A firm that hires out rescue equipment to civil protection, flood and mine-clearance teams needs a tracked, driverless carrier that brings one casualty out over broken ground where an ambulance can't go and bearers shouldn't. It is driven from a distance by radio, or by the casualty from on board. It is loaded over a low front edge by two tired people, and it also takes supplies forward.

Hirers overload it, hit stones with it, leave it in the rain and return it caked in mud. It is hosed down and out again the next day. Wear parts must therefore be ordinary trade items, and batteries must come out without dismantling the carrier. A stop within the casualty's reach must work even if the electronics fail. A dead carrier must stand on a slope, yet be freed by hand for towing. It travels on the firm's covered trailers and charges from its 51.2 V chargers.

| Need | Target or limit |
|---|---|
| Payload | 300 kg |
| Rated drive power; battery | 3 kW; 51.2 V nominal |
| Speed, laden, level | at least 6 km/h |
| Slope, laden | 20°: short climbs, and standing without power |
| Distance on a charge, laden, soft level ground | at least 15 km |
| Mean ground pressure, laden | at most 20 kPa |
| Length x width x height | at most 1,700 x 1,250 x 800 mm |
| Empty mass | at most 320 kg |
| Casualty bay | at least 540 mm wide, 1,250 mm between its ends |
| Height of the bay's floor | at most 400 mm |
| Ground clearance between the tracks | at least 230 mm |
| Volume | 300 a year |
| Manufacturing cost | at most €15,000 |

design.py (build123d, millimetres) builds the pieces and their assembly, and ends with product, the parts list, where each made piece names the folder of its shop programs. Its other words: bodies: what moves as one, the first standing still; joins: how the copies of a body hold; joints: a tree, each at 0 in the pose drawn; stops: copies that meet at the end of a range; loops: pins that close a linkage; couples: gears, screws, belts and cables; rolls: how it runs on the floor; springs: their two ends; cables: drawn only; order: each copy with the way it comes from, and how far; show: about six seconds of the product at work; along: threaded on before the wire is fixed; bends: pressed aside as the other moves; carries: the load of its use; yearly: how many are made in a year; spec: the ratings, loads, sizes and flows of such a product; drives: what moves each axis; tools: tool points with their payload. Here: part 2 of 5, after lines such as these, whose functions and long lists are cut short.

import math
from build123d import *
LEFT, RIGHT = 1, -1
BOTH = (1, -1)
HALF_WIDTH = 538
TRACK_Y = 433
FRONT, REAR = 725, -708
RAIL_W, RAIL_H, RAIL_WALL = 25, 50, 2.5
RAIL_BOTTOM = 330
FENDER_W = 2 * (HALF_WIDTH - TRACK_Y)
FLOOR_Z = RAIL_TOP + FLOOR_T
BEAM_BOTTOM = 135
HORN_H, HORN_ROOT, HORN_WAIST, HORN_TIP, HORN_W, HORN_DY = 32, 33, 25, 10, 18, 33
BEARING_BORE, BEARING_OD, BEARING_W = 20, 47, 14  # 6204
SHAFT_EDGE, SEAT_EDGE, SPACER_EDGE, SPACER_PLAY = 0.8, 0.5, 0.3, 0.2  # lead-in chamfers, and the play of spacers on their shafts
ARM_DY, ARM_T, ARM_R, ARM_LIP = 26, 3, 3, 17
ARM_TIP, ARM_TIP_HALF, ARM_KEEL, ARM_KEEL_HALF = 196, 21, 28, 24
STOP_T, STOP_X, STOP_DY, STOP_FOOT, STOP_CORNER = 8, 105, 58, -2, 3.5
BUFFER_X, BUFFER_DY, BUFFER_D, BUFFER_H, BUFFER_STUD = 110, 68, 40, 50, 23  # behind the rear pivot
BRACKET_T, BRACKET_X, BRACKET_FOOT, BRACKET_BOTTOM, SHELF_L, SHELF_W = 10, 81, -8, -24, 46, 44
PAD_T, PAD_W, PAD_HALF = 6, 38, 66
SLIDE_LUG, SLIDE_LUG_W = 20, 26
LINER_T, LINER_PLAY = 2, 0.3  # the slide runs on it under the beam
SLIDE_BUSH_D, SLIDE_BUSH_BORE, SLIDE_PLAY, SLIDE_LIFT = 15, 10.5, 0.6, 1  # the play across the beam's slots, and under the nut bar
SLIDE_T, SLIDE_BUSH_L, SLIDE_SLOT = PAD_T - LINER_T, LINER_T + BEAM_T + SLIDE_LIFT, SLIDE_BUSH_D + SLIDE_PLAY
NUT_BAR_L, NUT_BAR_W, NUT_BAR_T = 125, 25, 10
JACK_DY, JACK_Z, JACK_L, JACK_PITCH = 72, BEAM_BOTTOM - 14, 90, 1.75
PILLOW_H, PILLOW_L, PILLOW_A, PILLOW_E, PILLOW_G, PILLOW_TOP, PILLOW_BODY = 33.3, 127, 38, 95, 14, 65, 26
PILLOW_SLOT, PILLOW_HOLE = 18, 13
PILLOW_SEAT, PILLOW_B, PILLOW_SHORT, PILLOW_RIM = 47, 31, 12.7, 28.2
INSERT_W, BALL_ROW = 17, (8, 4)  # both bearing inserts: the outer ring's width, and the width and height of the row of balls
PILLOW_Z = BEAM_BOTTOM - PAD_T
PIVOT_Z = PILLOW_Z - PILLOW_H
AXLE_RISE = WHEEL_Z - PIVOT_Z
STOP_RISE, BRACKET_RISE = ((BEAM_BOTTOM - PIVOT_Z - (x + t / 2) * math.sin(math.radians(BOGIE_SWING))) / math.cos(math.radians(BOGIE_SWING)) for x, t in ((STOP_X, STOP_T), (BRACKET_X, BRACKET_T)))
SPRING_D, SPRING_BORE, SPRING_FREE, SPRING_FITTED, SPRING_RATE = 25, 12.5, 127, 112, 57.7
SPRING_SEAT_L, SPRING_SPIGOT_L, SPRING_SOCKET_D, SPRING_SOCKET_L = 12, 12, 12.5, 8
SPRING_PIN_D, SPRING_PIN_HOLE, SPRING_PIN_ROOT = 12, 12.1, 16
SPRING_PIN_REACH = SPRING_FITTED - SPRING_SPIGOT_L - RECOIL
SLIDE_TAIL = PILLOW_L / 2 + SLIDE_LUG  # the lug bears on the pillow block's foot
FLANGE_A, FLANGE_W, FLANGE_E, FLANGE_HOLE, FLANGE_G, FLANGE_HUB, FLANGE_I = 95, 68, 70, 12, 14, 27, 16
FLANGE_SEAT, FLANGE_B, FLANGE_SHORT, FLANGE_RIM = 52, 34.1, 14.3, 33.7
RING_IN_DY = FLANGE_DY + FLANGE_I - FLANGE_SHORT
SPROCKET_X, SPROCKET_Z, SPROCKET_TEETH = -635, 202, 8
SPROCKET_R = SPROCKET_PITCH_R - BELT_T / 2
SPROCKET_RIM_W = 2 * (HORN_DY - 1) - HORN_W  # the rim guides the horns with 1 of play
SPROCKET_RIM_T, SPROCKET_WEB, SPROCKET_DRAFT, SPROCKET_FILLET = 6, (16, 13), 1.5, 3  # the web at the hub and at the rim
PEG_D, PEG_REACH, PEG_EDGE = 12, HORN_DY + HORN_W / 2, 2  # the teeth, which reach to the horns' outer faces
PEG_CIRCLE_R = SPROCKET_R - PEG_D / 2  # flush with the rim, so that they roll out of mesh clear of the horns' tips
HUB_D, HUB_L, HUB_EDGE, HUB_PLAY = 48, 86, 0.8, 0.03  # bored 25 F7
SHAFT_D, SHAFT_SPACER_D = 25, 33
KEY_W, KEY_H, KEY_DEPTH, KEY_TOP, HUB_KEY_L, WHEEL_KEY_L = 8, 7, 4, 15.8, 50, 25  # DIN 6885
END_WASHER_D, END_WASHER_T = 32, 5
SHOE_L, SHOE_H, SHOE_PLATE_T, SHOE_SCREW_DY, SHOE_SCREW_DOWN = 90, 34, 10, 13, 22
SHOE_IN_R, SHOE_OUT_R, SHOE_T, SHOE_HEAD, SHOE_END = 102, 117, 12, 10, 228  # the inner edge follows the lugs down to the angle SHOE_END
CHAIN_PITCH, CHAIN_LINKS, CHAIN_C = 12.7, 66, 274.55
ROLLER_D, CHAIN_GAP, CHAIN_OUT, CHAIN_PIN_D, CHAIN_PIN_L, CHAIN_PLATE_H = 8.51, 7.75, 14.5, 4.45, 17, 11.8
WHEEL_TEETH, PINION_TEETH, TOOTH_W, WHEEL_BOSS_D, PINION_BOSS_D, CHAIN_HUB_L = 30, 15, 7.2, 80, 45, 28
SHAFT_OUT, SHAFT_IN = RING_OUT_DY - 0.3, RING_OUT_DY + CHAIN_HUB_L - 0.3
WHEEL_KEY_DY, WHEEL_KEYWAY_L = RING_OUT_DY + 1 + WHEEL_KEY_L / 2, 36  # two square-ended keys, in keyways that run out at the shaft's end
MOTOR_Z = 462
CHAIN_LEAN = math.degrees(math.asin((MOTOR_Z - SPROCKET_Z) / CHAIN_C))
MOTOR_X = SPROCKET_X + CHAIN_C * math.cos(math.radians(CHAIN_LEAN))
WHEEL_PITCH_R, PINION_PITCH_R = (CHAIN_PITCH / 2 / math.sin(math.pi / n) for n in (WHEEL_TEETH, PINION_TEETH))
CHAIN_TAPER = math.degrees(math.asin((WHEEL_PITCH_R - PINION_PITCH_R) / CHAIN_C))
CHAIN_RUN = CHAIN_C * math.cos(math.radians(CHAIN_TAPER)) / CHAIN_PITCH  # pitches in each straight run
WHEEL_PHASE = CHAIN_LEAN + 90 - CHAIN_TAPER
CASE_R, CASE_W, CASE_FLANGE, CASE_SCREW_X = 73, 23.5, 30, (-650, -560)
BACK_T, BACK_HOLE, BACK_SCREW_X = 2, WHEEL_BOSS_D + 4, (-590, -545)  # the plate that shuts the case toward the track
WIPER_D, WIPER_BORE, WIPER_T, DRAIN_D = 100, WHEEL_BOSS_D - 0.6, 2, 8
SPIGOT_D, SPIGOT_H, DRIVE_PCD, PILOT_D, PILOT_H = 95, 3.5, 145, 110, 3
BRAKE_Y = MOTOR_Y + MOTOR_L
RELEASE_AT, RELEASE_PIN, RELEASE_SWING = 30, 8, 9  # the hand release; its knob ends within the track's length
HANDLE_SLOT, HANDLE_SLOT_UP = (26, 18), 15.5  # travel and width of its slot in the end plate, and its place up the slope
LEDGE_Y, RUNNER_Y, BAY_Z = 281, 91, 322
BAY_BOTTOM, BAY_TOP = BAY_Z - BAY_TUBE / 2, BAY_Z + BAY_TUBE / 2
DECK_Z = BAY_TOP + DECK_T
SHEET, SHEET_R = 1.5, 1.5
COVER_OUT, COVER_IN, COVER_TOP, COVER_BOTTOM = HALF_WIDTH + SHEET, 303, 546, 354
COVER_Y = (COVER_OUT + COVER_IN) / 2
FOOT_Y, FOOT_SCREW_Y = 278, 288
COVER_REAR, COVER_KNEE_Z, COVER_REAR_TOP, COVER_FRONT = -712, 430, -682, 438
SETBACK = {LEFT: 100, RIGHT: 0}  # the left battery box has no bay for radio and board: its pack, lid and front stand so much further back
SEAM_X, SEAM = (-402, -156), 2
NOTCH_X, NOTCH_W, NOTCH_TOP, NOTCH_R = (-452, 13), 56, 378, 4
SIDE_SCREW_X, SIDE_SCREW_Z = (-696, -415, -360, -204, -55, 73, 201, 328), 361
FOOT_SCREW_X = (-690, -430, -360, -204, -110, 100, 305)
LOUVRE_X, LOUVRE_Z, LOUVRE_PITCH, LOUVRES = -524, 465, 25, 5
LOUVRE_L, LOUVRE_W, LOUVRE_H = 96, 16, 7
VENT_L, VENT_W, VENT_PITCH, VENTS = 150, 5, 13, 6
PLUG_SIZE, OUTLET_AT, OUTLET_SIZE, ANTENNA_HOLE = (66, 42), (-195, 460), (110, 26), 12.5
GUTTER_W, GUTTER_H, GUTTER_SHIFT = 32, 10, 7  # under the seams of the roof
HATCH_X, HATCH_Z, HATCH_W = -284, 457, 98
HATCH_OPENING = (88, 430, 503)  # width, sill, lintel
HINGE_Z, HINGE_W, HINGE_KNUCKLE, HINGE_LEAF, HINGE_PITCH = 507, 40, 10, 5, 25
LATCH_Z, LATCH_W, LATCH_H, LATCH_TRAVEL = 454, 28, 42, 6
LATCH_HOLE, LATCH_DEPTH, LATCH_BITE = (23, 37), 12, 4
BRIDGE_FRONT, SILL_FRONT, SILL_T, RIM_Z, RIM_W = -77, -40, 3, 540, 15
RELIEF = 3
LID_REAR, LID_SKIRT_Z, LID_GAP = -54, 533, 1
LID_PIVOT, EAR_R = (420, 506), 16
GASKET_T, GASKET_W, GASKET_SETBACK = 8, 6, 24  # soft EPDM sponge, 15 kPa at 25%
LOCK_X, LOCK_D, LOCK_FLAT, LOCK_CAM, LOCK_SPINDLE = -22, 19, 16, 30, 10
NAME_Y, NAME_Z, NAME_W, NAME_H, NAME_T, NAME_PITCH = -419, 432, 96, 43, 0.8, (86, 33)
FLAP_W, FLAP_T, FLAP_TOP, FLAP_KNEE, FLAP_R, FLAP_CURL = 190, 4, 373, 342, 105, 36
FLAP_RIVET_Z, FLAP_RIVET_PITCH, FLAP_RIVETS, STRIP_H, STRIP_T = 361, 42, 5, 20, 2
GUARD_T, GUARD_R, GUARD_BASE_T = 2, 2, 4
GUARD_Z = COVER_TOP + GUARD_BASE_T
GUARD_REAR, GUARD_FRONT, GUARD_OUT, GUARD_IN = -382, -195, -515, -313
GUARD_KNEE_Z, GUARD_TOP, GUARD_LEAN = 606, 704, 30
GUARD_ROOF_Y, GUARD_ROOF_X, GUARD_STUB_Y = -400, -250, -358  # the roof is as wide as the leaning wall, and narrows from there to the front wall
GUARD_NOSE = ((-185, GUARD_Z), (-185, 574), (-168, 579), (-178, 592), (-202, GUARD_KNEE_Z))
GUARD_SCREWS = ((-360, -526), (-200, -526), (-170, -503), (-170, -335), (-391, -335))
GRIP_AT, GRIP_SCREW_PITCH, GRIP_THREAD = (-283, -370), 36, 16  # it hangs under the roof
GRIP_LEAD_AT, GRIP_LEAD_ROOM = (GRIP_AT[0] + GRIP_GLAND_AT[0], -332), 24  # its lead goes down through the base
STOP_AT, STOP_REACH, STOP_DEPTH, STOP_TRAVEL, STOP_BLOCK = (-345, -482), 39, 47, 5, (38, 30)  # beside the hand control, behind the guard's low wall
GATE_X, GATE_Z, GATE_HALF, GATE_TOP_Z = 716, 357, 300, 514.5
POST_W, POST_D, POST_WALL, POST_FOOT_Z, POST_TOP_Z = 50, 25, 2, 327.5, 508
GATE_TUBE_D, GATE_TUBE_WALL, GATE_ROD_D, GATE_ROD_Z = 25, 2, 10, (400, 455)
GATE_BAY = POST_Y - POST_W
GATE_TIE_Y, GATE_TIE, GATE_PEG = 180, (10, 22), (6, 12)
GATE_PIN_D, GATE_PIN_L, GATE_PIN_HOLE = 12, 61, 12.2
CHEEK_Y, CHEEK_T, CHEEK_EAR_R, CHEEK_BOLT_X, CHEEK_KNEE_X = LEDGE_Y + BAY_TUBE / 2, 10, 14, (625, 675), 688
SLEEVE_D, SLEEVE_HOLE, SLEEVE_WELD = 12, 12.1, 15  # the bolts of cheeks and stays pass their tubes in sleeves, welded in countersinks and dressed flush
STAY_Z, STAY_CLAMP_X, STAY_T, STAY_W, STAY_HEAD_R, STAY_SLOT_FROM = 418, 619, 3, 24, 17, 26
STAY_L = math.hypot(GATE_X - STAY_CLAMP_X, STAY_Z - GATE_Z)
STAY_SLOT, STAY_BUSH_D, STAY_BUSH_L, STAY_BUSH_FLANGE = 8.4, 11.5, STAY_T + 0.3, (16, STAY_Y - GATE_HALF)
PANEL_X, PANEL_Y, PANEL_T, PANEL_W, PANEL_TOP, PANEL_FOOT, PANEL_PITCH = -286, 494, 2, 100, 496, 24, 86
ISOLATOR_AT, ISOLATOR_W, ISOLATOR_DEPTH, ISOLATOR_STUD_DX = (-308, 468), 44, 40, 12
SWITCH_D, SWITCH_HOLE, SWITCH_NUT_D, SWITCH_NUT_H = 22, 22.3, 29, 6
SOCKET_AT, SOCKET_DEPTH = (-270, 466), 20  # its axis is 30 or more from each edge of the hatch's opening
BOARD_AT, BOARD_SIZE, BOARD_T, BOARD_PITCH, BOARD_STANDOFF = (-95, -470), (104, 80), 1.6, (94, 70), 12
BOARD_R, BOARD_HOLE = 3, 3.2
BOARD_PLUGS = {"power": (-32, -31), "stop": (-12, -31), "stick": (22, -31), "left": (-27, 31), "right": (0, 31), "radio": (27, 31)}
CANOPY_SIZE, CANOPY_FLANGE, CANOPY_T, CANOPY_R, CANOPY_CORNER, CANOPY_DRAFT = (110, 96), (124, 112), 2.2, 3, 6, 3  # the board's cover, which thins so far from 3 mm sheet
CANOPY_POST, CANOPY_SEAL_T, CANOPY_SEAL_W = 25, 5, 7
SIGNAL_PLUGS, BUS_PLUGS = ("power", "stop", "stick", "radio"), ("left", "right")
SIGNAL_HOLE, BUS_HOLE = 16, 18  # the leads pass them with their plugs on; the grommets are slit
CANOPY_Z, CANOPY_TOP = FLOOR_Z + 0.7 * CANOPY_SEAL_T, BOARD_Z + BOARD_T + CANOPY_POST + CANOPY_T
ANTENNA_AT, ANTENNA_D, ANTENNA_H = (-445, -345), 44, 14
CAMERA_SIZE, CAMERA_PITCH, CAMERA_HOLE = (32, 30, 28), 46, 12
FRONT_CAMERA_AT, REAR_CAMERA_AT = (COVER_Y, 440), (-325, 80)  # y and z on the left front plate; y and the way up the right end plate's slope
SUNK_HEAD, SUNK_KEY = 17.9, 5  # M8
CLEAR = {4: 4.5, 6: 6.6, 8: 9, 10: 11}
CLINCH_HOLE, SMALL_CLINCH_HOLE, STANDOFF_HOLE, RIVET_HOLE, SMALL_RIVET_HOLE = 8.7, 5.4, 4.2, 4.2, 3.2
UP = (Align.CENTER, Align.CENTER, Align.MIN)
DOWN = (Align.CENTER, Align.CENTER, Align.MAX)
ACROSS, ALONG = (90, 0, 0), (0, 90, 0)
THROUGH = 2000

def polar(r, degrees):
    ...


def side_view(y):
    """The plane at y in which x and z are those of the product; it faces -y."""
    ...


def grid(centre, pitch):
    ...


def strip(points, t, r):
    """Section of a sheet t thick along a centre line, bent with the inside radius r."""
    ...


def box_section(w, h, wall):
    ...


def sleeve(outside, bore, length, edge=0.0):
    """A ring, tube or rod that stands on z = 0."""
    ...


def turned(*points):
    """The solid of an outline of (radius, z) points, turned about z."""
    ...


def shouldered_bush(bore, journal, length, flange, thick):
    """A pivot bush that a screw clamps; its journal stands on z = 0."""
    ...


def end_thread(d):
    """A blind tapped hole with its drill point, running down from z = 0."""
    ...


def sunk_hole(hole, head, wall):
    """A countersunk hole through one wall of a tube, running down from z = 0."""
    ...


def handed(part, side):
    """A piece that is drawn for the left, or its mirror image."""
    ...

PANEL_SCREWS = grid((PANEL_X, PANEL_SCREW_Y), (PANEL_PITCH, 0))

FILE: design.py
def make_bogie_stop():
    """A rib between an arm's lips, placed as the arm is; its nose reaches under the beam."""
    nose, top = STOP_DY - ARM_DY, AXLE_RISE + ARM_TIP_HALF - ARM_T
    with BuildPart() as stop:
        with BuildSketch(Plane.YZ) as outline:
            Polygon((ARM_T, STOP_FOOT), (nose, STOP_FOOT), (nose, STOP_RISE), (ARM_LIP, STOP_RISE), (ARM_LIP, top), (ARM_T, top), align=None)
            chamfer(outline.vertices().group_by(Axis.X)[0], STOP_CORNER)  # clears the arm's bends
        extrude(amount=STOP_T / 2, both=True)
    return stop.part


def make_buffer_bracket():
    """The rear bogie's rear stop, which reaches on round the arm's lip and backs the buffer's shelf over its whole width."""
    nose, top, lip = STOP_DY - ARM_DY, AXLE_RISE + ARM_TIP_HALF - ARM_T, ARM_LIP + 0.5
    reach, shelf = BUFFER_DY + SHELF_W / 2 - ARM_DY, BEAM_BOTTOM - BUFFER_H - PIVOT_Z
    with BuildPart() as bracket:
        with BuildSketch(Plane.YZ) as outline:
            Polygon((ARM_T, BRACKET_FOOT), (lip, BRACKET_FOOT), (lip, BRACKET_BOTTOM), (reach, BRACKET_BOTTOM), (reach, shelf),
                    (nose, BRACKET_RISE), (ARM_LIP, BRACKET_RISE), (ARM_LIP, top), (ARM_T, top), align=None)
            chamfer(outline.vertices().group_by(Axis.X)[0], STOP_CORNER)  # clears the arm's bends
        extrude(amount=BRACKET_T / 2, both=True)
    return bracket.part


def make_buffer_shelf():
    with BuildPart() as shelf:
        Box(SHELF_L, SHELF_W, STOP_T, align=(Align.MAX, Align.CENTER, Align.MAX))
        fillet(shelf.edges().filter_by(Axis.Z).group_by(Axis.X)[0], BUFFER_D / 2)
    return shelf.part


def pillow_plate(tail, thick, hole):
    with BuildPart() as plate:
        with BuildSketch():
            with Locations(((PAD_HALF - tail) / 2, 0)):
                RectangleRounded(PAD_HALF + tail, PAD_W, 3)
            with GridLocations(PILLOW_E, 0, 2, 1):
                Circle(hole / 2, mode=Mode.SUBTRACT)
        extrude(amount=thick)
    return plate.part


def make_pillow_pad():
    return pillow_plate(PAD_HALF, PAD_T, CLEAR[10])


def make_tension_slide():
    return pillow_plate(SLIDE_TAIL, SLIDE_T, CLEAR[10])


def make_slide_liner():
    return pillow_plate(SLIDE_TAIL, LINER_T, SLIDE_BUSH_D + LINER_PLAY)


def make_slide_bush():
    """It runs in the beam's slot. The pillow bolt clamps it between slide and nut bar, and leaves the beam free."""
    return sleeve(SLIDE_BUSH_D, SLIDE_BUSH_BORE, SLIDE_BUSH_L, SPACER_EDGE)


def make_slide_lug():
    with BuildPart() as lug:
        Box(SLIDE_LUG, SLIDE_LUG_W, SLIDE_LUG, align=(Align.MIN, Align.CENTER, Align.MAX))
        with Locations((SLIDE_LUG / 2, 0, JACK_Z - PILLOW_Z)):
            Cylinder(SPRING_PIN_HOLE / 2, SLIDE_LUG, rotation=ALONG, mode=Mode.SUBTRACT)
    return lug.part


def make_spring_pin():
    """Plug-welded in the lug from the front. It guides the spring, and its tip ends the recoil."""
    return sleeve(SPRING_PIN_D, 0, SPRING_PIN_REACH + SPRING_PIN_ROOT)


def make_spring_seat():
    """About z; the spring bears on z = 0, and the jack screw's tip turns in the greased socket."""
    with BuildPart() as seat:
        Cylinder(SPRING_D / 2, SPRING_SEAT_L, align=DOWN)
        Cylinder(SPRING_PIN_D / 2, SPRING_SPIGOT_L, align=UP)
        with Locations((0, 0, -SPRING_SEAT_L)):
            Cylinder(SPRING_SOCKET_D / 2, SPRING_SOCKET_L, align=UP, mode=Mode.SUBTRACT)
        rims = seat.edges().filter_by(GeomType.CIRCLE).group_by(Axis.Z)
        chamfer(rims[0] + rims[-1], SEAT_EDGE)
    return seat.part


def make_nut_bar():
    with BuildPart() as bar:
        Box(NUT_BAR_L, NUT_BAR_W, NUT_BAR_T, align=UP)
        with GridLocations(PILLOW_E, 0, 2, 1):
            Hole(10 / 2)  # M10
    return bar.part


# ---------------------------------------------------------------- sprocket and chain case

def sprocket_casting(stock=0):
    """About z, drafted from its middle plane; the hub is solid, with so much stock on its ends."""
    lean, rim, hub = math.tan(math.radians(SPROCKET_DRAFT)), SPROCKET_RIM_W / 2, HUB_L / 2 + stock
    (root, neck), inside, over = (web / 2 for web in SPROCKET_WEB), SPROCKET_R - SPROCKET_RIM_T - rim * lean, SPROCKET_R + PEG_D
    with BuildPart(mode=Mode.PRIVATE) as peg:
        Cone(PEG_D / 2 + HORN_DY * lean, PEG_D / 2 + (HORN_DY - PEG_REACH) * lean, PEG_REACH, align=UP)
        fillet(peg.edges().group_by(Axis.Z)[-1], PEG_EDGE)
    with BuildPart() as wheel:
        add(turned((0, 0), (over, 0), (over, rim), (inside, rim), (inside - (rim - neck) * lean, neck), (HUB_D / 2 + (HUB_L / 2 - root) * lean, root), (HUB_D / 2 - stock * lean, hub), (0, hub)))
        with PolarLocations(PEG_CIRCLE_R, SPROCKET_TEETH):
            add(peg.part)
        fillet([edge for edge in wheel.edges().filter_by(GeomType.LINE, reverse=True) if neck - 0.1 < edge.bounding_box().min.Z < rim + 0.1 and edge.is_interior], SPROCKET_FILLET)
        Cone(SPROCKET_R, SPROCKET_R - hub * lean, hub, align=UP, mode=Mode.INTERSECT)
        mirror(about=Plane.XY)
    return wheel.part


def make_sprocket():
    """The keyway faces +x, in line with a tooth."""
    bore = (SHAFT_D + HUB_PLAY) / 2
    with BuildPart() as sprocket:
        add(sprocket_casting())
        add(turned(*[(r, end * z) for end in BOTH for r, z in ((0, HUB_L / 2), (bore + HUB_EDGE, HUB_L / 2), (bore, HUB_L / 2 - HUB_EDGE))[::end]]), mode=Mode.SUBTRACT)
        Box(KEY_TOP, KEY_W, HUB_L, align=(Align.MIN, Align.CENTER, Align.CENTER), mode=Mode.SUBTRACT)
    return sprocket.part


WHEEL_KEYWAY = ((WHEEL_KEY_L + KEY_W - WHEEL_KEYWAY_L) / 2 - WHEEL_KEY_DY, WHEEL_KEYWAY_L)  # middle and length
KEYWAYS = {1: ((0, HUB_KEY_L), WHEEL_KEYWAY), -1: (WHEEL_KEYWAY,)}  # toward +x and -x


def make_sprocket_shaft():
    """About z, which points outboard from the track's middle."""
    with BuildPart() as shaft:
        with Locations((0, 0, -SHAFT_IN)):
            add(sleeve(SHAFT_D, 0, SHAFT_IN + SHAFT_OUT, SHAFT_EDGE))
        with Locations(Pos(0, 0, SHAFT_OUT), Pos(0, 0, -SHAFT_IN) * Rot(180, 0, 0)):
            add(end_thread(8), mode=Mode.SUBTRACT)
        for way, keyways in KEYWAYS.items():
            with BuildSketch(Plane.YZ.offset(way * SHAFT_D / 2)):
                for middle, length in keyways:
                    with Locations((0, middle)):
                        SlotOverall(length, KEY_W, rotation=90)
            extrude(amount=-way * KEY_DEPTH, mode=Mode.SUBTRACT)
    return shaft.part


def make_shoe_block():
    """It hangs from z = 0 under the rear bar; its rear face is at x = 0."""
    with BuildPart() as block:
        Box(RAIL_W, SHOE_L, SHOE_H, align=(Align.MIN, Align.CENTER, Align.MAX))
        with Locations(*[(0, end * SHOE_SCREW_DY, -SHOE_SCREW_DOWN) for end in BOTH]):
            Cylinder(10 / 2, 3 * RAIL_W, rotation=ALONG, mode=Mode.SUBTRACT)  # M10
    return block.part


def make_shoe_plate():
    """Placed as the block is, against its rear face."""
    with BuildPart() as plate:
        Box(SHOE_PLATE_T, SHOE_L, SHOE_H, align=(Align.MAX, Align.CENTER, Align.MAX))
        with Locations(*[(0, end * SHOE_SCREW_DY, -SHOE_SCREW_DOWN) for end in BOTH]):
            Cylinder(CLEAR[10] / 2, 4 * SHOE_PLATE_T, rotation=ALONG, mode=Mode.SUBTRACT)
    return plate.part


def make_shoe_runner():
    """About the sprocket's axis. Its rounded nose leads the lugs of a slack track in."""
    root, top, lead = REAR - SHOE_PLATE_T - SPROCKET_X, RAIL_BOTTOM - SPROCKET_Z, SHOE_OUT_R - SHOE_IN_R
    start = 180 - math.degrees(math.acos(-root / SHOE_IN_R))
    first, last, heel = polar(SHOE_IN_R, start), polar(SHOE_IN_R, SHOE_END), polar(SHOE_OUT_R, SHOE_END)
    nose = heel + polar(lead, SHOE_END + 90)
    with BuildPart() as runner:
        with BuildSketch(Plane.XZ):
            with BuildLine():
                ThreePointArc(first, polar(SHOE_IN_R, (start + SHOE_END) / 2), last)
                ThreePointArc(last, heel + polar(lead, SHOE_END + 135), nose)
                Line(nose, heel)
                ThreePointArc(heel, polar(SHOE_OUT_R, (180 + SHOE_END) / 2), (-SHOE_OUT_R, 0))
                Polyline((-SHOE_OUT_R, 0), (-SHOE_OUT_R, first.Y), (root - SHOE_HEAD, top), (root, top), first)
            make_face()
        extrude(amount=SHOE_T / 2, both=True)
    return runner.part


def make_shaft_spacer():
    return sleeve(SHAFT_SPACER_D, SHAFT_D + SPACER_PLAY, RING_IN_DY - HUB_L / 2, SPACER_EDGE)


def make_end_washer():
    with BuildPart() as washer:
        Cylinder(END_WASHER_D / 2, END_WASHER_T, align=UP)
        with Locations((0, 0, END_WASHER_T)):
            add(sunk_hole(CLEAR[8], SUNK_HEAD, END_WASHER_T), mode=Mode.SUBTRACT)
    return washer.part


def case_line(r, top):
    """Side view of the chain case about the sprocket's axis: an arc of radius r, and two legs beside the chain up to the height top."""
    rear, front = CHAIN_LEAN + 90 - CHAIN_TAPER, CHAIN_LEAN - 90 + CHAIN_TAPER
    legs = [(polar(r, rear), polar(1, rear - 90)), (polar(r, front), polar(1, front + 90))]
    (a, a_top), (b, b_top) = [(foot, foot + way * ((top - foot.Y) / way.Y)) for foot, way in legs]
    return [Edge.make_line(a_top, a), Edge.make_three_point_arc(a, polar(r, CHAIN_LEAN + 180), b), Edge.make_line(b, b_top)]


def case_side(t, under, reach, screws):
    """A flat side of the chain case from y = 0 to t, with a flange that reaches so far across under a tube at the height "under"."""
    rise, flange = under - SPROCKET_Z - 2 * t, under - SPROCKET_Z - t / 2
    edges = case_line(CASE_R + SHEET, rise)
    rear, front = edges[0] @ 0, edges[2] @ 1
    with BuildPart() as plate:
        with BuildSketch(Plane.XZ):
            make_face([*edges, Edge.make_line(front, rear)])
        extrude(amount=t, dir=(0, 1, 0))
        extrude(Plane.YZ.offset(rear.X) * strip([(t / 2, rise - 0.1), (t / 2, flange), (reach, flange)], t, t), amount=front.X - rear.X, dir=(1, 0, 0))
        with Locations(*[(x - SPROCKET_X, y, flange) for x, y in screws]):
            Cylinder(CLEAR[6] / 2, 2 * t, mode=Mode.SUBTRACT)
    return plate.part


def chain_case(side):
    with BuildPart() as case:
        add(case_side(SHEET, BAY_BOTTOM, -CASE_FLANGE, [(x, FOOT_SCREW_Y - COVER_IN) for x in CASE_SCREW_X]))
        with Locations((0, 0, DRAIN_D / 2 + 1 - CASE_R)):
            Cylinder(DRAIN_D / 2, 4 * SHEET, rotation=ACROSS, mode=Mode.SUBTRACT)  # the drain
    return handed(case.part, side)


def make_left_chain_case():
    return chain_case(LEFT)


def make_right_chain_case():
    return chain_case(RIGHT)


def case_back(side):
    with BuildPart() as back:
        add(case_side(BACK_T, RAIL_BOTTOM, RAIL_W - 2, [(x, RAIL_W / 2) for x in BACK_SCREW_X]))
        Cylinder(BACK_HOLE / 2, 4 * BACK_T, rotation=ACROSS, mode=Mode.SUBTRACT)
    return handed(back.part, side)


def make_left_case_back():
    return case_back(LEFT)


def make_right_case_back():
    return case_back(RIGHT)


def make_case_wiper():
    """It shuts the gap between the case's back and the chain wheel's boss, on which it presses."""
    return sleeve(WIPER_D, WIPER_BORE, WIPER_T)


def make_case_band():
    with BuildPart() as band:
        with BuildSketch(Plane.XZ):
            trace(case_line(CASE_R + SHEET / 2, BAY_TOP - 1 - SPROCKET_Z), line_width=SHEET)
        extrude(amount=CASE_W / 2, both=True)
    return band.part


# ---------------------------------------------------------------- housings, drawn in their places on the left

def cover_shell(rear, front, height=COVER_TOP):
    """A length of housing: outer wall, top, inner wall and a foot on the deck, with the screw holes and strut notches that fall in it."""
    outer, inner, top, foot = COVER_OUT - SHEET / 2, COVER_IN + SHEET / 2, height - SHEET / 2, DECK_Z + SHEET / 2
    with BuildPart() as shell:
        extrude(Plane.YZ.offset(rear) * strip([(outer, COVER_BOTTOM), (outer, top), (inner, top), (inner, foot), (FOOT_Y, foot)], SHEET, SHEET_R), amount=front - rear, dir=(1, 0, 0))
        with BuildSketch(side_view(COVER_OUT)):
            with Locations(*[(x, SIDE_SCREW_Z) for x in SIDE_SCREW_X]):
                Circle(CLEAR[6] / 2)
            with Locations(*[(x, COVER_BOTTOM) for x in NOTCH_X]):
                RectangleRounded(NOTCH_W, 2 * (NOTCH_TOP - COVER_BOTTOM), NOTCH_R)
        extrude(amount=SHEET, mode=Mode.SUBTRACT)
        with Locations(*[(x, FOOT_SCREW_Y, foot) for x in FOOT_SCREW_X]):
            Cylinder(CLEAR[6] / 2, 2 * SHEET, mode=Mode.SUBTRACT)
    return shell.part


def louvre_hood():
    """A hood that rises to +y from y = 0 and is open below."""
    with BuildPart() as hood:
        with BuildSketch(Plane.YZ):
            Polygon((0, -LOUVRE_W / 2), (LOUVRE_H, -LOUVRE_W / 2), (0, LOUVRE_W / 2), align=None)
        extrude(amount=LOUVRE_L / 2, both=True)
        with BuildSketch():
            Polygon((-LOUVRE_L / 2, 0), (LOUVRE_L / 2, 0), (LOUVRE_L / 2 - LOUVRE_H, LOUVRE_H), (LOUVRE_H - LOUVRE_L / 2, LOUVRE_H), align=None)
        extrude(amount=LOUVRE_W, both=True, mode=Mode.INTERSECT)
    return hood.part


LOUVRE_ROWS = [LOUVRE_Z + (k - (LOUVRES - 1) / 2) * LOUVRE_PITCH for k in range(LOUVRES)]
SHOULDER_Z = COVER_TOP - SHEET - SHEET_R  # where the walls begin to bend into the top


def plain_motor_cover(side):
    with BuildPart() as cover:
        add(cover_shell(COVER_REAR, SEAM_X[0] - SEAM / 2))
        with BuildSketch(Plane.XZ):
            Polygon((COVER_REAR, COVER_KNEE_Z), (COVER_REAR_TOP, SHOULDER_Z), (COVER_REAR_TOP, COVER_TOP), (COVER_REAR, COVER_TOP), align=None)
        extrude(amount=THROUGH, both=True, mode=Mode.SUBTRACT)
        with BuildSketch(side_view(COVER_IN)), Locations((MOTOR_X, MOTOR_Z)):
            SlotOverall(*PLUG_SIZE)  # through it the chain is oiled
        extrude(amount=-SHEET, mode=Mode.SUBTRACT)
        if side == RIGHT:
            with Locations((ANTENNA_AT[0], -ANTENNA_AT[1], COVER_TOP)):
                Cylinder(ANTENNA_HOLE / 2, 4 * SHEET, mode=Mode.SUBTRACT)
    return handed(cover.part, side)


def motor_cover(side):
    with BuildPart() as cover:
        add(plain_motor_cover(side))
        for y, mode in ((COVER_OUT, Mode.ADD), (HALF_WIDTH, Mode.SUBTRACT)):
            with Locations(*[Location((LOUVRE_X, side * y, z), 90 - 90 * side) for z in LOUVRE_ROWS]):
                add(louvre_hood(), mode=mode)
    return cover.part


def make_left_motor_cover():
    return motor_cover(LEFT)


def make_right_motor_cover():
    return motor_cover(RIGHT)


END_KNEE, END_HEAD = Vector(COVER_REAR + SHEET / 2, COVER_KNEE_Z), Vector(COVER_REAR_TOP + SHEET, COVER_TOP - SHEET - 0.3)
END_SLOPE = END_HEAD - END_KNEE


def on_slope(y, up):
    """The outer face of an end plate's slope, so far above its knee; x runs up the slope."""
    along = Vector(END_SLOPE.X, 0, END_SLOPE.Y).normalized()
    return Plane(Vector(END_KNEE.X, y, END_KNEE.Y) + along * up, x_dir=along, z_dir=(-along.Z, 0, along.X)).offset(SHEET / 2)


def camera_holes():
    with BuildSketch() as holes:
        Circle(CAMERA_HOLE / 2)
        with GridLocations(CAMERA_PITCH, 0, 2, 1):
            Circle(SMALL_CLINCH_HOLE / 2)
    return holes.sketch


def end_plate(side):
    width, (travel, slot) = HALF_WIDTH - COVER_IN - SHEET, HANDLE_SLOT
    with BuildPart() as plate:
        extrude(side_view(side * COVER_Y) * strip([(END_KNEE.X, DECK_Z + 1), END_KNEE, END_HEAD], SHEET, SHEET_R), amount=width / 2, both=True)
        with BuildSketch(on_slope(side * COVER_Y, END_SLOPE.length)):
            with Locations((4 - END_SLOPE.length / 2, 0)), GridLocations(VENT_PITCH, 0, VENTS, 1):
                SlotOverall(VENT_L, VENT_W, rotation=90)
            with GridLocations(0, width, 1, 2):
                RegularPolygon(SHEET_R, 4)  # clears the cover's bends
        with BuildSketch(on_slope(side * (BRAKE_Y + RELEASE_AT - travel / 2), HANDLE_SLOT_UP)):
            SlotCenterToCenter(travel, slot, rotation=90)  # for the brake's handle
        if side == RIGHT:
            with BuildSketch(on_slope(*REAR_CAMERA_AT)):
                add(camera_holes())
        extrude(amount=-SHEET, mode=Mode.SUBTRACT)
    return plate.part


def make_left_end_plate():
    return end_plate(LEFT)


def make_right_end_plate():
    return end_plate(RIGHT)


def middle_cover(side):
    width, sill, lintel = HATCH_OPENING
    with BuildPart() as cover:
        add(handed(cover_shell(SEAM_X[0] + SEAM / 2, SEAM_X[1] - SEAM / 2), side))
        with BuildSketch(side_view(side * COVER_OUT)):
            with Locations((HATCH_X, (sill + lintel) / 2)):
                RectangleRounded(width, lintel - sill, 5)
            with Locations(*grid((HATCH_X, HINGE_Z + HINGE_PITCH / 2), (HINGE_PITCH, 0))):
                Circle(RIVET_HOLE / 2)
        extrude(amount=2 * SHEET, both=True, mode=Mode.SUBTRACT)
        if side == RIGHT:
            with BuildSketch(Plane.XY.offset(COVER_TOP)):
                with Locations(GRIP_LEAD_AT):
                    Circle(GRIP_LEAD_ROOM / 2)
                with Locations(STOP_AT):
                    RectangleRounded(*[size + 4 for size in STOP_BLOCK], 4)
                with Locations(*GUARD_SCREWS):
                    Circle(CLINCH_HOLE / 2)
            with BuildSketch(side_view(-COVER_IN - SHEET)), Locations(OUTLET_AT):
                SlotOverall(*OUTLET_SIZE, rotation=90)  # for a payload's cables
            extrude(amount=-SHEET, mode=Mode.SUBTRACT)
    return cover.part


def make_left_middle_cover():
    return middle_cover(LEFT)


def make_right_middle_cover():
    return middle_cover(RIGHT)


GUTTER_HALF = (COVER_OUT - COVER_IN) / 2 - SHEET - SHEET_R


def make_gutter():
    """It hangs under a seam, its edges at z = 0, and leads what drips through to the walls."""
    wall, low = (GUTTER_W - SHEET) / 2, SHEET / 2 - GUTTER_H
    with BuildPart() as gutter:
        extrude(Plane.XZ * strip([(-wall, 0), (-wall, low), (wall, low), (wall, 0)], SHEET, SHEET_R), amount=GUTTER_HALF, both=True)
    return gutter.part


def make_hatch():
    with BuildPart() as hatch:
        with BuildSketch(Plane.XZ):
            RectangleRounded(HATCH_W, HATCH_W, 5)
            with Locations((0, LATCH_Z - HATCH_Z)):
                Rectangle(*LATCH_HOLE, mode=Mode.SUBTRACT)
            with Locations(*grid((0, HINGE_Z - HINGE_PITCH / 2 - HATCH_Z), (HINGE_PITCH, 0))):
                Circle(RIVET_HOLE / 2, mode=Mode.SUBTRACT)
        extrude(amount=SHEET / 2, both=True)
    return hatch.part


RIM_REAR, RIM_FRONT = SILL_FRONT + 0.5, COVER_FRONT - RIM_W  # the side rims run from the sill to the front plate's rim
RIM_Y = (COVER_IN + RIM_W, COVER_OUT - RIM_W)


def make_right_battery_box():
    """A bridge over radio and board joins its two walls."""
    bend = SHEET + SHEET_R
    wall_top, rim, top = RIM_Z - bend, RIM_Z - SHEET / 2, COVER_TOP - SHEET / 2
    with BuildPart() as box:
        add(cover_shell(SEAM_X[1] + SEAM / 2, COVER_FRONT))
        with BuildSketch(Plane.XZ):
            with Locations((BRIDGE_FRONT - bend, wall_top)):
                Rectangle(THROUGH, THROUGH, align=Align.MIN)
            with Locations((RIM_REAR - RELIEF / 2, wall_top), (RIM_FRONT + RELIEF / 2, wall_top)):
                SlotCenterToCenter(RELIEF, RELIEF, rotation=90)
        extrude(amount=THROUGH, both=True, mode=Mode.SUBTRACT)
        for wall, edge in ((COVER_IN + SHEET / 2, RIM_Y[0]), (COVER_OUT - SHEET / 2, RIM_Y[1])):
            extrude(Plane.YZ.offset(RIM_REAR) * strip([(wall, wall_top - 1), (wall, rim), (edge, rim)], SHEET, SHEET_R), amount=RIM_FRONT - RIM_REAR, dir=(1, 0, 0))
        lip = BRIDGE_FRONT - SHEET / 2
        extrude(side_view(COVER_Y) * strip([(lip - bend - 1, top), (lip, top), (lip, RIM_Z - SILL_T)], SHEET, SHEET_R), amount=(COVER_OUT - COVER_IN) / 2 - bend, both=True)
        with Locations((LID_PIVOT[0], 0, LID_PIVOT[1])):
            Cylinder(CLINCH_HOLE / 2, THROUGH, rotation=ACROSS, mode=Mode.SUBTRACT)
    return handed(box.part, RIGHT)

def make_left_battery_box():
    """Its top is cut away to a rim, and its lid reaches back to the seam."""
    wall_top, rim_front, back = RIM_Z - SHEET - SHEET_R, RIM_FRONT - SETBACK[LEFT], SETBACK[LEFT]
    with BuildPart() as box:
        add(cover_shell(SEAM_X[1] + SEAM / 2, COVER_FRONT - back, RIM_Z))
        with BuildSketch(Plane.XZ):
            with Locations((rim_front, wall_top)):
                Rectangle(THROUGH, THROUGH, align=Align.MIN)
            with Locations((rim_front + RELIEF / 2, wall_top)):
                SlotCenterToCenter(RELIEF, RELIEF, rotation=90)
        extrude(amount=THROUGH, both=True, mode=Mode.SUBTRACT)
        with BuildSketch(Plane.XY.offset(RIM_Z)), Locations((SILL_FRONT - back, COVER_Y)):
            RectangleRounded(THROUGH, RIM_Y[1] - RIM_Y[0], RELIEF, align=(Align.MIN, Align.CENTER))
        extrude(amount=-SHEET, mode=Mode.SUBTRACT)
        with Locations((LID_PIVOT[0] - back, 0, LID_PIVOT[1])):
            Cylinder(CLINCH_HOLE / 2, THROUGH, rotation=ACROSS, mode=Mode.SUBTRACT)
    return box.part


def make_sill_gutter():
    """It doubles the left box's rear rim for the lock's cam, and reaches back under the seam, whose drip it leads to the walls."""
    rear, low = SEAM_X[1] - GUTTER_SHIFT - (GUTTER_W - SHEET) / 2, RIM_Z - SILL_T + SHEET / 2
    with BuildPart() as gutter:
        extrude(Plane.XZ * strip([(rear, COVER_TOP - SHEET), (rear, low), (SILL_FRONT - SETBACK[LEFT], low)], SHEET, SHEET_R), amount=GUTTER_HALF, both=True)
    return gutter.part


def make_lid_sill():
    with BuildPart() as sill:
        Box(SILL_FRONT - BRIDGE_FRONT, COVER_OUT - COVER_IN, SILL_T, align=(Align.MIN, Align.CENTER, Align.MAX))
    return sill.part


NAME_RIVETS = grid((NAME_Y, NAME_Z), NAME_PITCH)


def front_plate(side):
    wall, rim = COVER_FRONT - SHEET / 2, RIM_Z - SHEET / 2
    with BuildPart() as plate:
        extrude(side_view(side * COVER_Y) * strip([(wall, DECK_Z + 0.5), (wall, rim), (RIM_FRONT + 0.5, rim)], SHEET, SHEET_R), amount=(HALF_WIDTH - COVER_IN - SHEET) / 2, both=True)
        with BuildSketch(Plane.YZ.offset(COVER_FRONT)):
            with Locations((side * TRACK_Y, DECK_Z)):
                Rectangle(FENDER_W + 1, 2 * (FLOOR_Z + 0.3 - DECK_Z))
            if side == RIGHT:
                with Locations(*NAME_RIVETS):
                    Circle(SMALL_RIVET_HOLE / 2)
            else:
                with Locations(FRONT_CAMERA_AT):
                    add(camera_holes())
        extrude(amount=-SHEET, mode=Mode.SUBTRACT)
    return plate.part


def make_left_front_plate():
    return front_plate(LEFT)


def make_right_front_plate():
    return front_plate(RIGHT)


def make_name_plate():
    with BuildPart() as plate:
        with BuildSketch():
            RectangleRounded(NAME_W, NAME_H, 3)
            with GridLocations(*NAME_PITCH, 2, 2):
                Circle(SMALL_RIVET_HOLE / 2, mode=Mode.SUBTRACT)
        extrude(amount=NAME_T)
    return plate.part


LID_HALF = (COVER_OUT - COVER_IN) / 2 + LID_GAP + SHEET
LID_BUSH_D, LID_BUSH_L, LID_BUSH_FLANGE = 11.5, LID_GAP + SHEET + 0.3, (14, 1)


def make_lid():
    """About the housing's middle plane."""
    bend, top, skirt = SHEET + SHEET_R, COVER_TOP + SHEET / 2, LID_HALF - SHEET / 2
    nose = COVER_FRONT + 1 + SHEET / 2
    end, pivot = nose + SHEET / 2 - bend, Vector(LID_PIVOT)
    low = pivot.Y - EAR_R - 1
    with BuildPart() as lid:
        extrude(Plane.YZ.offset(LID_REAR) * strip([(-skirt, low), (-skirt, top), (skirt, top), (skirt, low)], SHEET, SHEET_R), amount=end - LID_REAR, dir=(1, 0, 0))
        with BuildSketch(Plane.XZ):
            with BuildLine():
                cheek, chin = pivot + polar(EAR_R, 225), pivot + polar(EAR_R, 0)
                FilletPolyline((LID_REAR, LID_SKIRT_Z), (cheek.X - (LID_SKIRT_Z - cheek.Y), LID_SKIRT_Z), cheek, radius=25)
                ThreePointArc(cheek, pivot + polar(EAR_R, 270), chin)
                Polyline(chin, (end, LID_SKIRT_Z), (end, top + SHEET), (LID_REAR, top + SHEET), (LID_REAR, LID_SKIRT_Z))
            make_face()
            with Locations(pivot):
                Circle(LID_BUSH_D / 2 + 0.15, mode=Mode.SUBTRACT)
        extrude(amount=LID_HALF + 1, both=True, mode=Mode.INTERSECT)
        extrude(Plane.XZ * strip([(end - 1, top), (nose, top), (nose, LID_SKIRT_Z)], SHEET, SHEET_R), amount=LID_HALF - bend, both=True)
        with BuildSketch(Plane.XY.offset(top)):
            with Locations((LOCK_X, 0)):
                Circle(LOCK_D / 2 + 0.1)
                Rectangle(2 * LOCK_D, LOCK_FLAT + 0.2, mode=Mode.INTERSECT)
        extrude(amount=SHEET, both=True, mode=Mode.SUBTRACT)
    return lid.part


def make_lid_gasket():
    """It ends behind the pivots, so that it swings clear of the front plate."""
    rear, front = LID_REAR + 1, LID_PIVOT[0] - GASKET_SETBACK
    length, width = front - rear, COVER_OUT - COVER_IN - 2 * (SHEET + SHEET_R)
    with BuildPart() as gasket:
        with BuildSketch():
            with Locations(((rear + front) / 2, 0)):
                RectangleRounded(length, width, 4)
            with Locations(((rear + front) / 2 + GASKET_W, 0)):
                RectangleRounded(length, width - 2 * GASKET_W, 3, mode=Mode.SUBTRACT)
        extrude(amount=-GASKET_T)  # the shut lid squeezes it by 25%, but it is drawn as cut
    return gasket.part


def make_lid_bush():
    return shouldered_bush(CLEAR[6], LID_BUSH_D, LID_BUSH_L, *LID_BUSH_FLANGE)


def make_mud_flap():
    """Its back is at x = 0."""
    middle = FLAP_T / 2
    with BuildPart() as flap:
        with BuildSketch(Plane.XZ):
            with BuildLine():
                Line((middle, FLAP_TOP), (middle, FLAP_KNEE))
                CenterArc((middle + FLAP_R, FLAP_KNEE), FLAP_R, 180, FLAP_CURL)
            trace(line_width=FLAP_T)
        extrude(amount=FLAP_W / 2, both=True)
        with Locations((0, 0, FLAP_RIVET_Z)), GridLocations(0, FLAP_RIVET_PITCH, 1, FLAP_RIVETS):
            Cylinder(RIVET_HOLE / 2, 4 * FLAP_T, rotation=ALONG, mode=Mode.SUBTRACT)
    return flap.part


def make_flap_strip():
    with BuildPart() as clamp:
        with BuildSketch(Plane.YZ):
            RectangleRounded(FLAP_W, STRIP_H, 2)
            with GridLocations(FLAP_RIVET_PITCH, 0, FLAP_RIVETS, 1):
                Circle(RIVET_HOLE / 2, mode=Mode.SUBTRACT)
        extrude(amount=STRIP_T)
    return clamp.part


# ---------------------------------------------------------------- hand guard, drawn in its place

GRIP_SCREWS = grid(GRIP_AT, (GRIP_SCREW_PITCH, 0))


def make_guard_base():
    with BuildPart() as base:
        with BuildSketch(Plane.XY.offset(COVER_TOP)):
            with Locations((sum(SEAM_X) / 2, -COVER_Y)):
                RectangleRounded(SEAM_X[1] - SEAM_X[0] - 2 * SEAM, COVER_OUT - COVER_IN - 2 * SHEET, 8)
            with Locations(*GUARD_SCREWS):
                Circle(CLEAR[6] / 2, mode=Mode.SUBTRACT)
            with Locations(GRIP_LEAD_AT):
                Circle(SIGNAL_HOLE / 2, mode=Mode.SUBTRACT)
            with Locations(STOP_AT):
                Circle(SWITCH_HOLE / 2, mode=Mode.SUBTRACT)
        extrude(amount=GUARD_BASE_T)
    return base.part


def make_guard_wall():
    """The low outer wall and the rear wall, whose upper part leans forward."""
    rear, outer, inner = GUARD_REAR + GUARD_T / 2, GUARD_OUT + GUARD_T / 2, GUARD_IN - GUARD_T
    slope = polar(1, 90 - GUARD_LEAN)
    knee, top = GUARD_KNEE_Z + 2 * GUARD_T, GUARD_TOP - GUARD_T - slope.X * GUARD_T / 2
    with BuildPart() as wall:
        extrude(Plane.XY.offset(GUARD_Z) * strip([(SEAM_X[1], outer), (rear, outer), (rear, inner)], GUARD_T, GUARD_R), amount=GUARD_KNEE_Z - GUARD_Z, dir=(0, 0, 1))
        with BuildSketch(side_view(outer)):
            Polygon(*GUARD_NOSE, (SEAM_X[1], GUARD_KNEE_Z), (SEAM_X[1], GUARD_Z), align=None)
        extrude(amount=GUARD_T, both=True, mode=Mode.SUBTRACT)
        head = Vector(rear, knee) + slope * ((top - knee) / slope.Y)
        extrude(side_view(inner) * strip([(rear, GUARD_KNEE_Z - 1), (rear, knee), head], GUARD_T, GUARD_R), amount=inner - GUARD_ROOF_Y, dir=(0, -1, 0))
        with BuildSketch(Plane((rear, 0, knee), x_dir=(0, 1, 0), z_dir=(slope.Y, 0, -slope.X))):
            with Locations((inner, (top - knee) / slope.Y)):
                RegularPolygon(2 * GUARD_R, 4)  # clears the hood's bend
        extrude(amount=GUARD_T, both=True, mode=Mode.SUBTRACT)
    return wall.part


def make_guard_hood():
    """The inner wall, with the roof and a short front wall."""
    bend, inner = GUARD_T + GUARD_R, GUARD_IN - GUARD_T / 2
    knee, eave, front = GUARD_KNEE_Z + 2 * GUARD_T, GUARD_TOP - bend, GUARD_FRONT - bend
    peak = GUARD_REAR + (eave - knee) * math.tan(math.radians(GUARD_LEAN))
    with BuildPart() as hood:
        with BuildSketch(side_view(GUARD_IN)):
            Polygon((GUARD_REAR, GUARD_Z), (front, GUARD_Z), (front, eave), (peak, eave), (GUARD_REAR, knee), align=None)
        extrude(amount=GUARD_T)
        extrude(Plane.YZ.offset(peak) * strip([(inner, eave - 0.01), (inner, GUARD_TOP - GUARD_T / 2), (GUARD_ROOF_Y, GUARD_TOP - GUARD_T / 2)], GUARD_T, GUARD_R), amount=front - peak, dir=(1, 0, 0))
        extrude(Plane.XY.offset(GUARD_Z) * strip([(front - 1, inner), (GUARD_FRONT - GUARD_T / 2, inner), (GUARD_FRONT - GUARD_T / 2, GUARD_STUB_Y)], GUARD_T, GUARD_R), amount=eave - GUARD_Z, dir=(0, 0, 1))
        with BuildSketch(Plane.XY.offset(GUARD_TOP)):
            Polygon((GUARD_ROOF_X, GUARD_ROOF_Y), (front, GUARD_ROOF_Y), (front, GUARD_STUB_Y), align=None)
            with Locations(*GRIP_SCREWS):
                Circle(CLEAR[6] / 2)
        extrude(amount=-GUARD_T, mode=Mode.SUBTRACT)
    return hood.part


# ---------------------------------------------------------------- front rail

def gate_post(stay):
    """About the hinge's axis."""
    with BuildPart() as post:
        extrude(Plane.XY.offset(POST_TOP_Z - GATE_Z) * box_section(POST_D, POST_W, POST_WALL), amount=POST_FOOT_Z - POST_TOP_Z - POST_D)
        split(bisect_by=Plane((0, 0, POST_FOOT_Z - GATE_Z), z_dir=(-1, 0, 1)))
        with BuildSketch(Plane.XZ):
            Circle(GATE_PIN_HOLE / 2)
            with Locations((0, GATE_TOP_Z - GATE_Z)):
                Circle(GATE_TUBE_D / 2)
        extrude(amount=POST_W, both=True, mode=Mode.SUBTRACT)
        if stay:
            with Locations(*[Location((0, way * POST_W / 2, STAY_Z - GATE_Z), (-90 * way, 0, 0)) for way in BOTH]):
                add(sunk_hole(SLEEVE_HOLE, SLEEVE_WELD, POST_WALL), mode=Mode.SUBTRACT)
    return post.part


def make_rail_post():
    return gate_post(True)


def make_rail_middle_post():
    return gate_post(False)


def make_post_sleeve():
    return sleeve(SLEEVE_D, CLEAR[8], POST_W)


def make_rail_top_tube():
    return sleeve(GATE_TUBE_D, GATE_TUBE_D - 2 * GATE_TUBE_WALL, 2 * GATE_HALF)


def make_rail_bottom_tube():
    return sleeve(GATE_TUBE_D, GATE_TUBE_D - 2 * GATE_TUBE_WALL, GATE_BAY)


def make_rail_rod():
    return sleeve(GATE_ROD_D, 0, GATE_BAY)


def make_rail_tie():
    with BuildPart() as tie:
        Box(*GATE_TIE, GATE_ROD_Z[1] - GATE_ROD_Z[0] - GATE_ROD_D)
    return tie.part


def make_rail_peg():
    return sleeve(GATE_PEG[0], 0, GATE_PEG[1])


def make_rail_pin():
    return sleeve(GATE_PIN_D, 0, GATE_PIN_L)


def make_rail_cheek():
    """About the hinge's axis: one ear for the hinge pin, one for the stay's clamp screw."""
    clamp, middle = STAY_CLAMP_X - GATE_X, BAY_Z - GATE_Z
    with BuildPart() as cheek:
        with BuildSketch(Plane.XZ):
            knee = Vector(CHEEK_KNEE_X - GATE_X, middle)
            for start, end in ((Vector(0, 0), knee), (knee, Vector(clamp, middle)), (Vector(clamp, middle), Vector(clamp, 0))):
                SlotCenterPoint((start + end) / 2, end, 2 * CHEEK_EAR_R)
            Circle(GATE_PIN_D / 2 + 0.2, mode=Mode.SUBTRACT)
            with Locations(*[(x - GATE_X, middle) for x in CHEEK_BOLT_X]):
                Circle(8 / 2, mode=Mode.SUBTRACT)  # M8
            with Locations((clamp, 0)):
                Circle(6 / 2, mode=Mode.SUBTRACT)  # M6
        extrude(amount=CHEEK_T / 2, both=True)
    return cheek.part


def make_rail_stay():
    """About its pin on the post; the slot runs along -x."""
    with BuildPart() as stay:
        with BuildSketch(Plane.XZ):
            Circle(STAY_HEAD_R)
            with Locations((-STAY_L / 2, 0)):
                SlotCenterToCenter(STAY_L, STAY_W)
            Circle(STAY_BUSH_D / 2 + 0.15, mode=Mode.SUBTRACT)
            with Locations((-(STAY_L + STAY_SLOT_FROM) / 2, 0)):
                SlotCenterToCenter(STAY_L - STAY_SLOT_FROM, STAY_SLOT, mode=Mode.SUBTRACT)
        extrude(amount=STAY_T / 2, both=True)
    return stay.part


def make_stay_bush():
    return shouldered_bush(STAY_SLOT, STAY_BUSH_D, STAY_BUSH_L, *STAY_BUSH_FLANGE)


# ---------------------------------------------------------------- made electrical pieces

def switch_panel():
    """Its face is at y = 0 and looks to +y, where its foot lies."""
    with BuildPart() as panel:
        extrude(Plane.YZ * strip([(-PANEL_T / 2, PANEL_TOP - FLOOR_Z), (-PANEL_T / 2, PANEL_T / 2), (PANEL_FOOT, PANEL_T / 2)], PANEL_T, PANEL_T), amount=PANEL_W / 2, both=True)
        with Locations(*[(x - PANEL_X, 0, z - FLOOR_Z) for x, z in (ISOLATOR_AT, SOCKET_AT)]):
            Cylinder(SWITCH_HOLE / 2, 4 * PANEL_T, rotation=ACROSS, mode=Mode.SUBTRACT)
        with Locations(*[(x - PANEL_X, y - PANEL_Y, 0) for x, y in PANEL_SCREWS]):
            Cylinder(CLEAR[4] / 2, 4 * PANEL_T, mode=Mode.SUBTRACT)
    return panel.part


def make_left_switch_panel():
    return handed(switch_panel(), LEFT)


def make_right_switch_panel():
    return handed(switch_panel(), RIGHT)


def make_control_board():
    with BuildPart() as board:
        with BuildSketch():
            RectangleRounded(*BOARD_SIZE, BOARD_R)
            with GridLocations(*BOARD_PITCH, 2, 2):
                Circle(BOARD_HOLE / 2, mode=Mode.SUBTRACT)
        extrude(amount=BOARD_T)
    return board.part


def canopy_form(out):
    """The board cover's inside, or a face so far outside it, on a plate whose top is its flange."""
    with BuildPart() as form:
        with BuildSketch():
            RectangleRounded(CANOPY_SIZE[0] + 2 * out, CANOPY_SIZE[1] + 2 * out, CANOPY_CORNER + out)
        extrude(amount=CANOPY_TOP - CANOPY_T - CANOPY_Z + out, taper=CANOPY_DRAFT)
        fillet(form.edges().group_by(Axis.Z)[-1], CANOPY_R + out)
        with Locations((0, 0, out)):
            Box(1.5 * CANOPY_FLANGE[0], 1.5 * CANOPY_FLANGE[1], 10, align=DOWN)
        fillet(form.faces().filter_by(Axis.Z).sort_by(Axis.Z)[1].inner_wires()[0].edges(), CANOPY_R - out)
    return form.part


def make_board_cover():
    """It keeps off the water and dust that the louvres let in."""
    with BuildPart() as cover:
        add(canopy_form(CANOPY_T))
        add(canopy_form(0), mode=Mode.SUBTRACT)
        Box(*CANOPY_FLANGE, CANOPY_TOP - CANOPY_Z, align=UP, mode=Mode.INTERSECT)
        with GridLocations(*BOARD_PITCH, 2, 2):
            Hole(BOARD_HOLE / 2)
        for plugs, hole in ((SIGNAL_PLUGS, SIGNAL_HOLE), (BUS_PLUGS, BUS_HOLE)):
            with Locations(*[BOARD_PLUGS[plug] for plug in plugs]):
                Hole(hole / 2)
    return cover.part


def make_board_gasket():
    with BuildPart() as gasket:
        with BuildSketch():
            RectangleRounded(*CANOPY_FLANGE, CANOPY_R)
            RectangleRounded(*[size - 2 * CANOPY_SEAL_W for size in CANOPY_FLANGE], CANOPY_R, mode=Mode.SUBTRACT)
        extrude(amount=CANOPY_SEAL_T)  # the cover squeezes it by 30%, but it is drawn as cut
    return gasket.part


# ---------------------------------------------------------------- bought: bearings

def make_bearing_inner_ring():
    return sleeve(28.6, BEARING_BORE, BEARING_W, 0.3)


def make_bearing_outer_ring():
    return sleeve(BEARING_OD, 29.2, BEARING_W, 0.3)


def make_insert_outer_ring(seat, rim):
    """The ball-faced outer ring of a UC insert, about z."""
    with BuildPart() as ring:
        Sphere(seat / 2)
        Cylinder(seat, INSERT_W, mode=Mode.INTERSECT)
        Hole(rim / 2 + 0.05)
        Cylinder(rim / 2 + BALL_ROW[1] + 0.03, BALL_ROW[0] + 0.06, mode=Mode.SUBTRACT)
        with Locations((0, 0, -INSERT_W / 2), (0, 0, INSERT_W / 2)):
            Cylinder(0.2 * rim + 0.3 * seat, 2.4, mode=Mode.SUBTRACT)
    return ring.part


def make_insert_inner_ring(bore, rim, length, short):
    """Its long end, with the grub screws, is toward +z."""
    with BuildPart() as ring:
        with Locations((0, 0, -short)):
            add(sleeve(rim, bore, length, 0.4))
        with Locations((0, 0, -BALL_ROW[0] / 2)):
            add(sleeve(rim + 2 * BALL_ROW[1], rim, BALL_ROW[0]))
        with Locations((0, 0, length - short - 5)), PolarLocations(rim / 2, 2, 0, 240):
            Cylinder(3, 1.6, rotation=ALONG, mode=Mode.SUBTRACT)
    return ring.part


def grease_nipple(reach):
    return turned((0, 0), (3.5, 0), (3.5, reach + 3), (2.2, reach + 3), (2.2, reach + 7), (0, reach + 7))


def make_pillow_housing():
    hub = PILLOW_TOP - PILLOW_H
    with BuildPart() as housing:
        with BuildSketch():
            RectangleRounded(PILLOW_L, PILLOW_A, 0.3 * PILLOW_A)
        extrude(amount=PILLOW_G)
        fillet(housing.edges().group_by(Axis.Z)[-1], 2)
        with BuildSketch(Plane.XZ):
            with Locations((0, PILLOW_H)):
                Circle(hub)
            Polygon((-1.12 * hub, PILLOW_G / 2), (1.12 * hub, PILLOW_G / 2), (hub, PILLOW_H), (-hub, PILLOW_H), align=None)
        extrude(amount=PILLOW_BODY / 2, both=True)
        with Locations(Pos(0, 0, PILLOW_H) * Rot(0, 40, 0)):
            add(grease_nipple(hub))
        with Locations((0, 0, PILLOW_H)):
            Sphere(PILLOW_SEAT / 2 + 0.02, mode=Mode.SUBTRACT)
        Box(1.7 * hub, PILLOW_A - 14, 0.6 * PILLOW_G, mode=Mode.SUBTRACT)
        with BuildSketch():
            with GridLocations(PILLOW_E, 0, 2, 1):
                SlotOverall(PILLOW_SLOT, PILLOW_HOLE)
        extrude(amount=PILLOW_G, mode=Mode.SUBTRACT)
    return housing.part


def make_flange_housing():
    with BuildPart() as housing:
        with BuildSketch():
            RectangleRounded(FLANGE_A, FLANGE_A, (FLANGE_A - FLANGE_E) / 2)
        extrude(amount=FLANGE_G)
        fillet(housing.edges().group_by(Axis.Z)[-1], 1.5)
        with Locations((0, 0, FLANGE_G)):
            Cone(FLANGE_W / 2 - 0.5, 0.46 * FLANGE_W, FLANGE_HUB - FLANGE_G, align=UP)
        with Locations(Pos(0, 0, (FLANGE_G + FLANGE_HUB) / 2 + 1) * Rot(0, -90, 0)):
            add(grease_nipple(FLANGE_W / 2 + 1))
        with Locations((0, 0, FLANGE_I)):
            Sphere(FLANGE_SEAT / 2 + 0.02, mode=Mode.SUBTRACT)
        Cylinder(0.42 * FLANGE_A, 0.7 * FLANGE_G, mode=Mode.SUBTRACT)
        with GridLocations(FLANGE_E, FLANGE_E, 2, 2):
            Hole(FLANGE_HOLE / 2)
    return housing.part


# ---------------------------------------------------------------- bought: chain drive

def chain_pins():
    """Where the pins lie about the sprocket's axis: up the rear run, round the pinion, and down again."""
    pinion, wrap, front = polar(CHAIN_C, CHAIN_LEAN), PINION_TEETH * (180 - 2 * CHAIN_TAPER) / 360, CHAIN_LEAN - 90 + CHAIN_TAPER
    pins = []
    for k in range(CHAIN_LINKS):
        if k < CHAIN_RUN:
            pins.append(polar(WHEEL_PITCH_R, WHEEL_PHASE) + polar(k * CHAIN_PITCH, WHEEL_PHASE - 90))
        elif k < CHAIN_RUN + wrap:
            pins.append(pinion + polar(PINION_PITCH_R, WHEEL_PHASE - (k - CHAIN_RUN) * 360 / PINION_TEETH))
        elif k < 2 * CHAIN_RUN + wrap:
            pins.append(pinion + polar(PINION_PITCH_R, front) + polar((k - CHAIN_RUN - wrap) * CHAIN_PITCH, front - 90))
        else:
            pins.append(polar(WHEEL_PITCH_R, WHEEL_PHASE + (CHAIN_LINKS - k) * 360 / WHEEL_TEETH))
    return pins


def make_chain():
    pins = chain_pins()
    links = [Location((p + q) / 2, math.degrees(math.atan2(q.Y - p.Y, q.X - p.X))) for p, q in zip(pins, pins[1:] + pins[:1])]
    plate = (CHAIN_OUT - CHAIN_GAP) / 4 - 0.05
    with BuildPart() as chain:
        for places, y in ((links[::2], (CHAIN_GAP + plate) / 2), (links[1::2], (CHAIN_OUT - plate) / 2)):
            with BuildSketch(side_view(y), side_view(-y)):
                with Locations(*places):
                    SlotCenterToCenter(CHAIN_PITCH, CHAIN_PLATE_H)
            extrude(amount=plate / 2, both=True)
        for d, length in ((ROLLER_D, CHAIN_GAP), (CHAIN_PIN_D, CHAIN_PIN_L)):
            with BuildSketch(Plane.XZ):
                with Locations(*pins):
                    Circle(d / 2)
            extrude(amount=length / 2, both=True)
    return chain.part


def make_chain_sprocket(teeth, boss, keys):
    """08B-1, about z with its hub toward +z; a tooth gap and a keyway face +x."""
    pitch_r = CHAIN_PITCH / 2 / math.sin(math.pi / teeth)
    tip_r, seat, half = pitch_r + 0.3 * ROLLER_D, 0.505 * ROLLER_D, TOOTH_W / 2
    flank = Vector(pitch_r, 0) + polar(seat, 115)
    with BuildPart() as sprocket:
        add(turned((SHAFT_D / 2, -half), (tip_r - 6, -half), (tip_r, 1.6 - half), (tip_r, half - 1.6), (tip_r - 6, half), (boss / 2, half), (boss / 2, CHAIN_HUB_L - half), (SHAFT_D / 2, CHAIN_HUB_L - half)))
        with BuildSketch(mode=Mode.PRIVATE) as gap:
            with BuildLine():
                mouth = flank + polar(5, 25)
                ThreePointArc(flank, (pitch_r - seat, 0), (flank.X, -flank.Y))
                Polyline((flank.X, -flank.Y), (mouth.X, -mouth.Y), (tip_r + 1, -mouth.Y), (tip_r + 1, mouth.Y), mouth, flank)
            make_face()
        with BuildSketch():
            with PolarLocations(0, teeth):
                add(gap.sketch)
            with PolarLocations(KEY_TOP / 2, keys):
                Rectangle(KEY_TOP, KEY_W)
        extrude(amount=CHAIN_HUB_L, both=True, mode=Mode.SUBTRACT)
    return sprocket.part


def make_key(length, form):
    """As it lies in a keyway of a shaft about z; form A has round ends, form B square ones."""
    with BuildPart() as key:
        with BuildSketch(Plane.YZ.offset(SHAFT_D / 2 - KEY_DEPTH)):
            if form == "A":
                SlotOverall(length, KEY_W, rotation=90)
            else:
                Rectangle(KEY_W, length)
        extrude(amount=KEY_H)
    return key.part


# ---------------------------------------------------------------- bought: gearbox, motor and brake about z

DRIVE_BOLTS = [polar(DRIVE_PCD / 2, 45 + 90 * k) for k in range(4)]
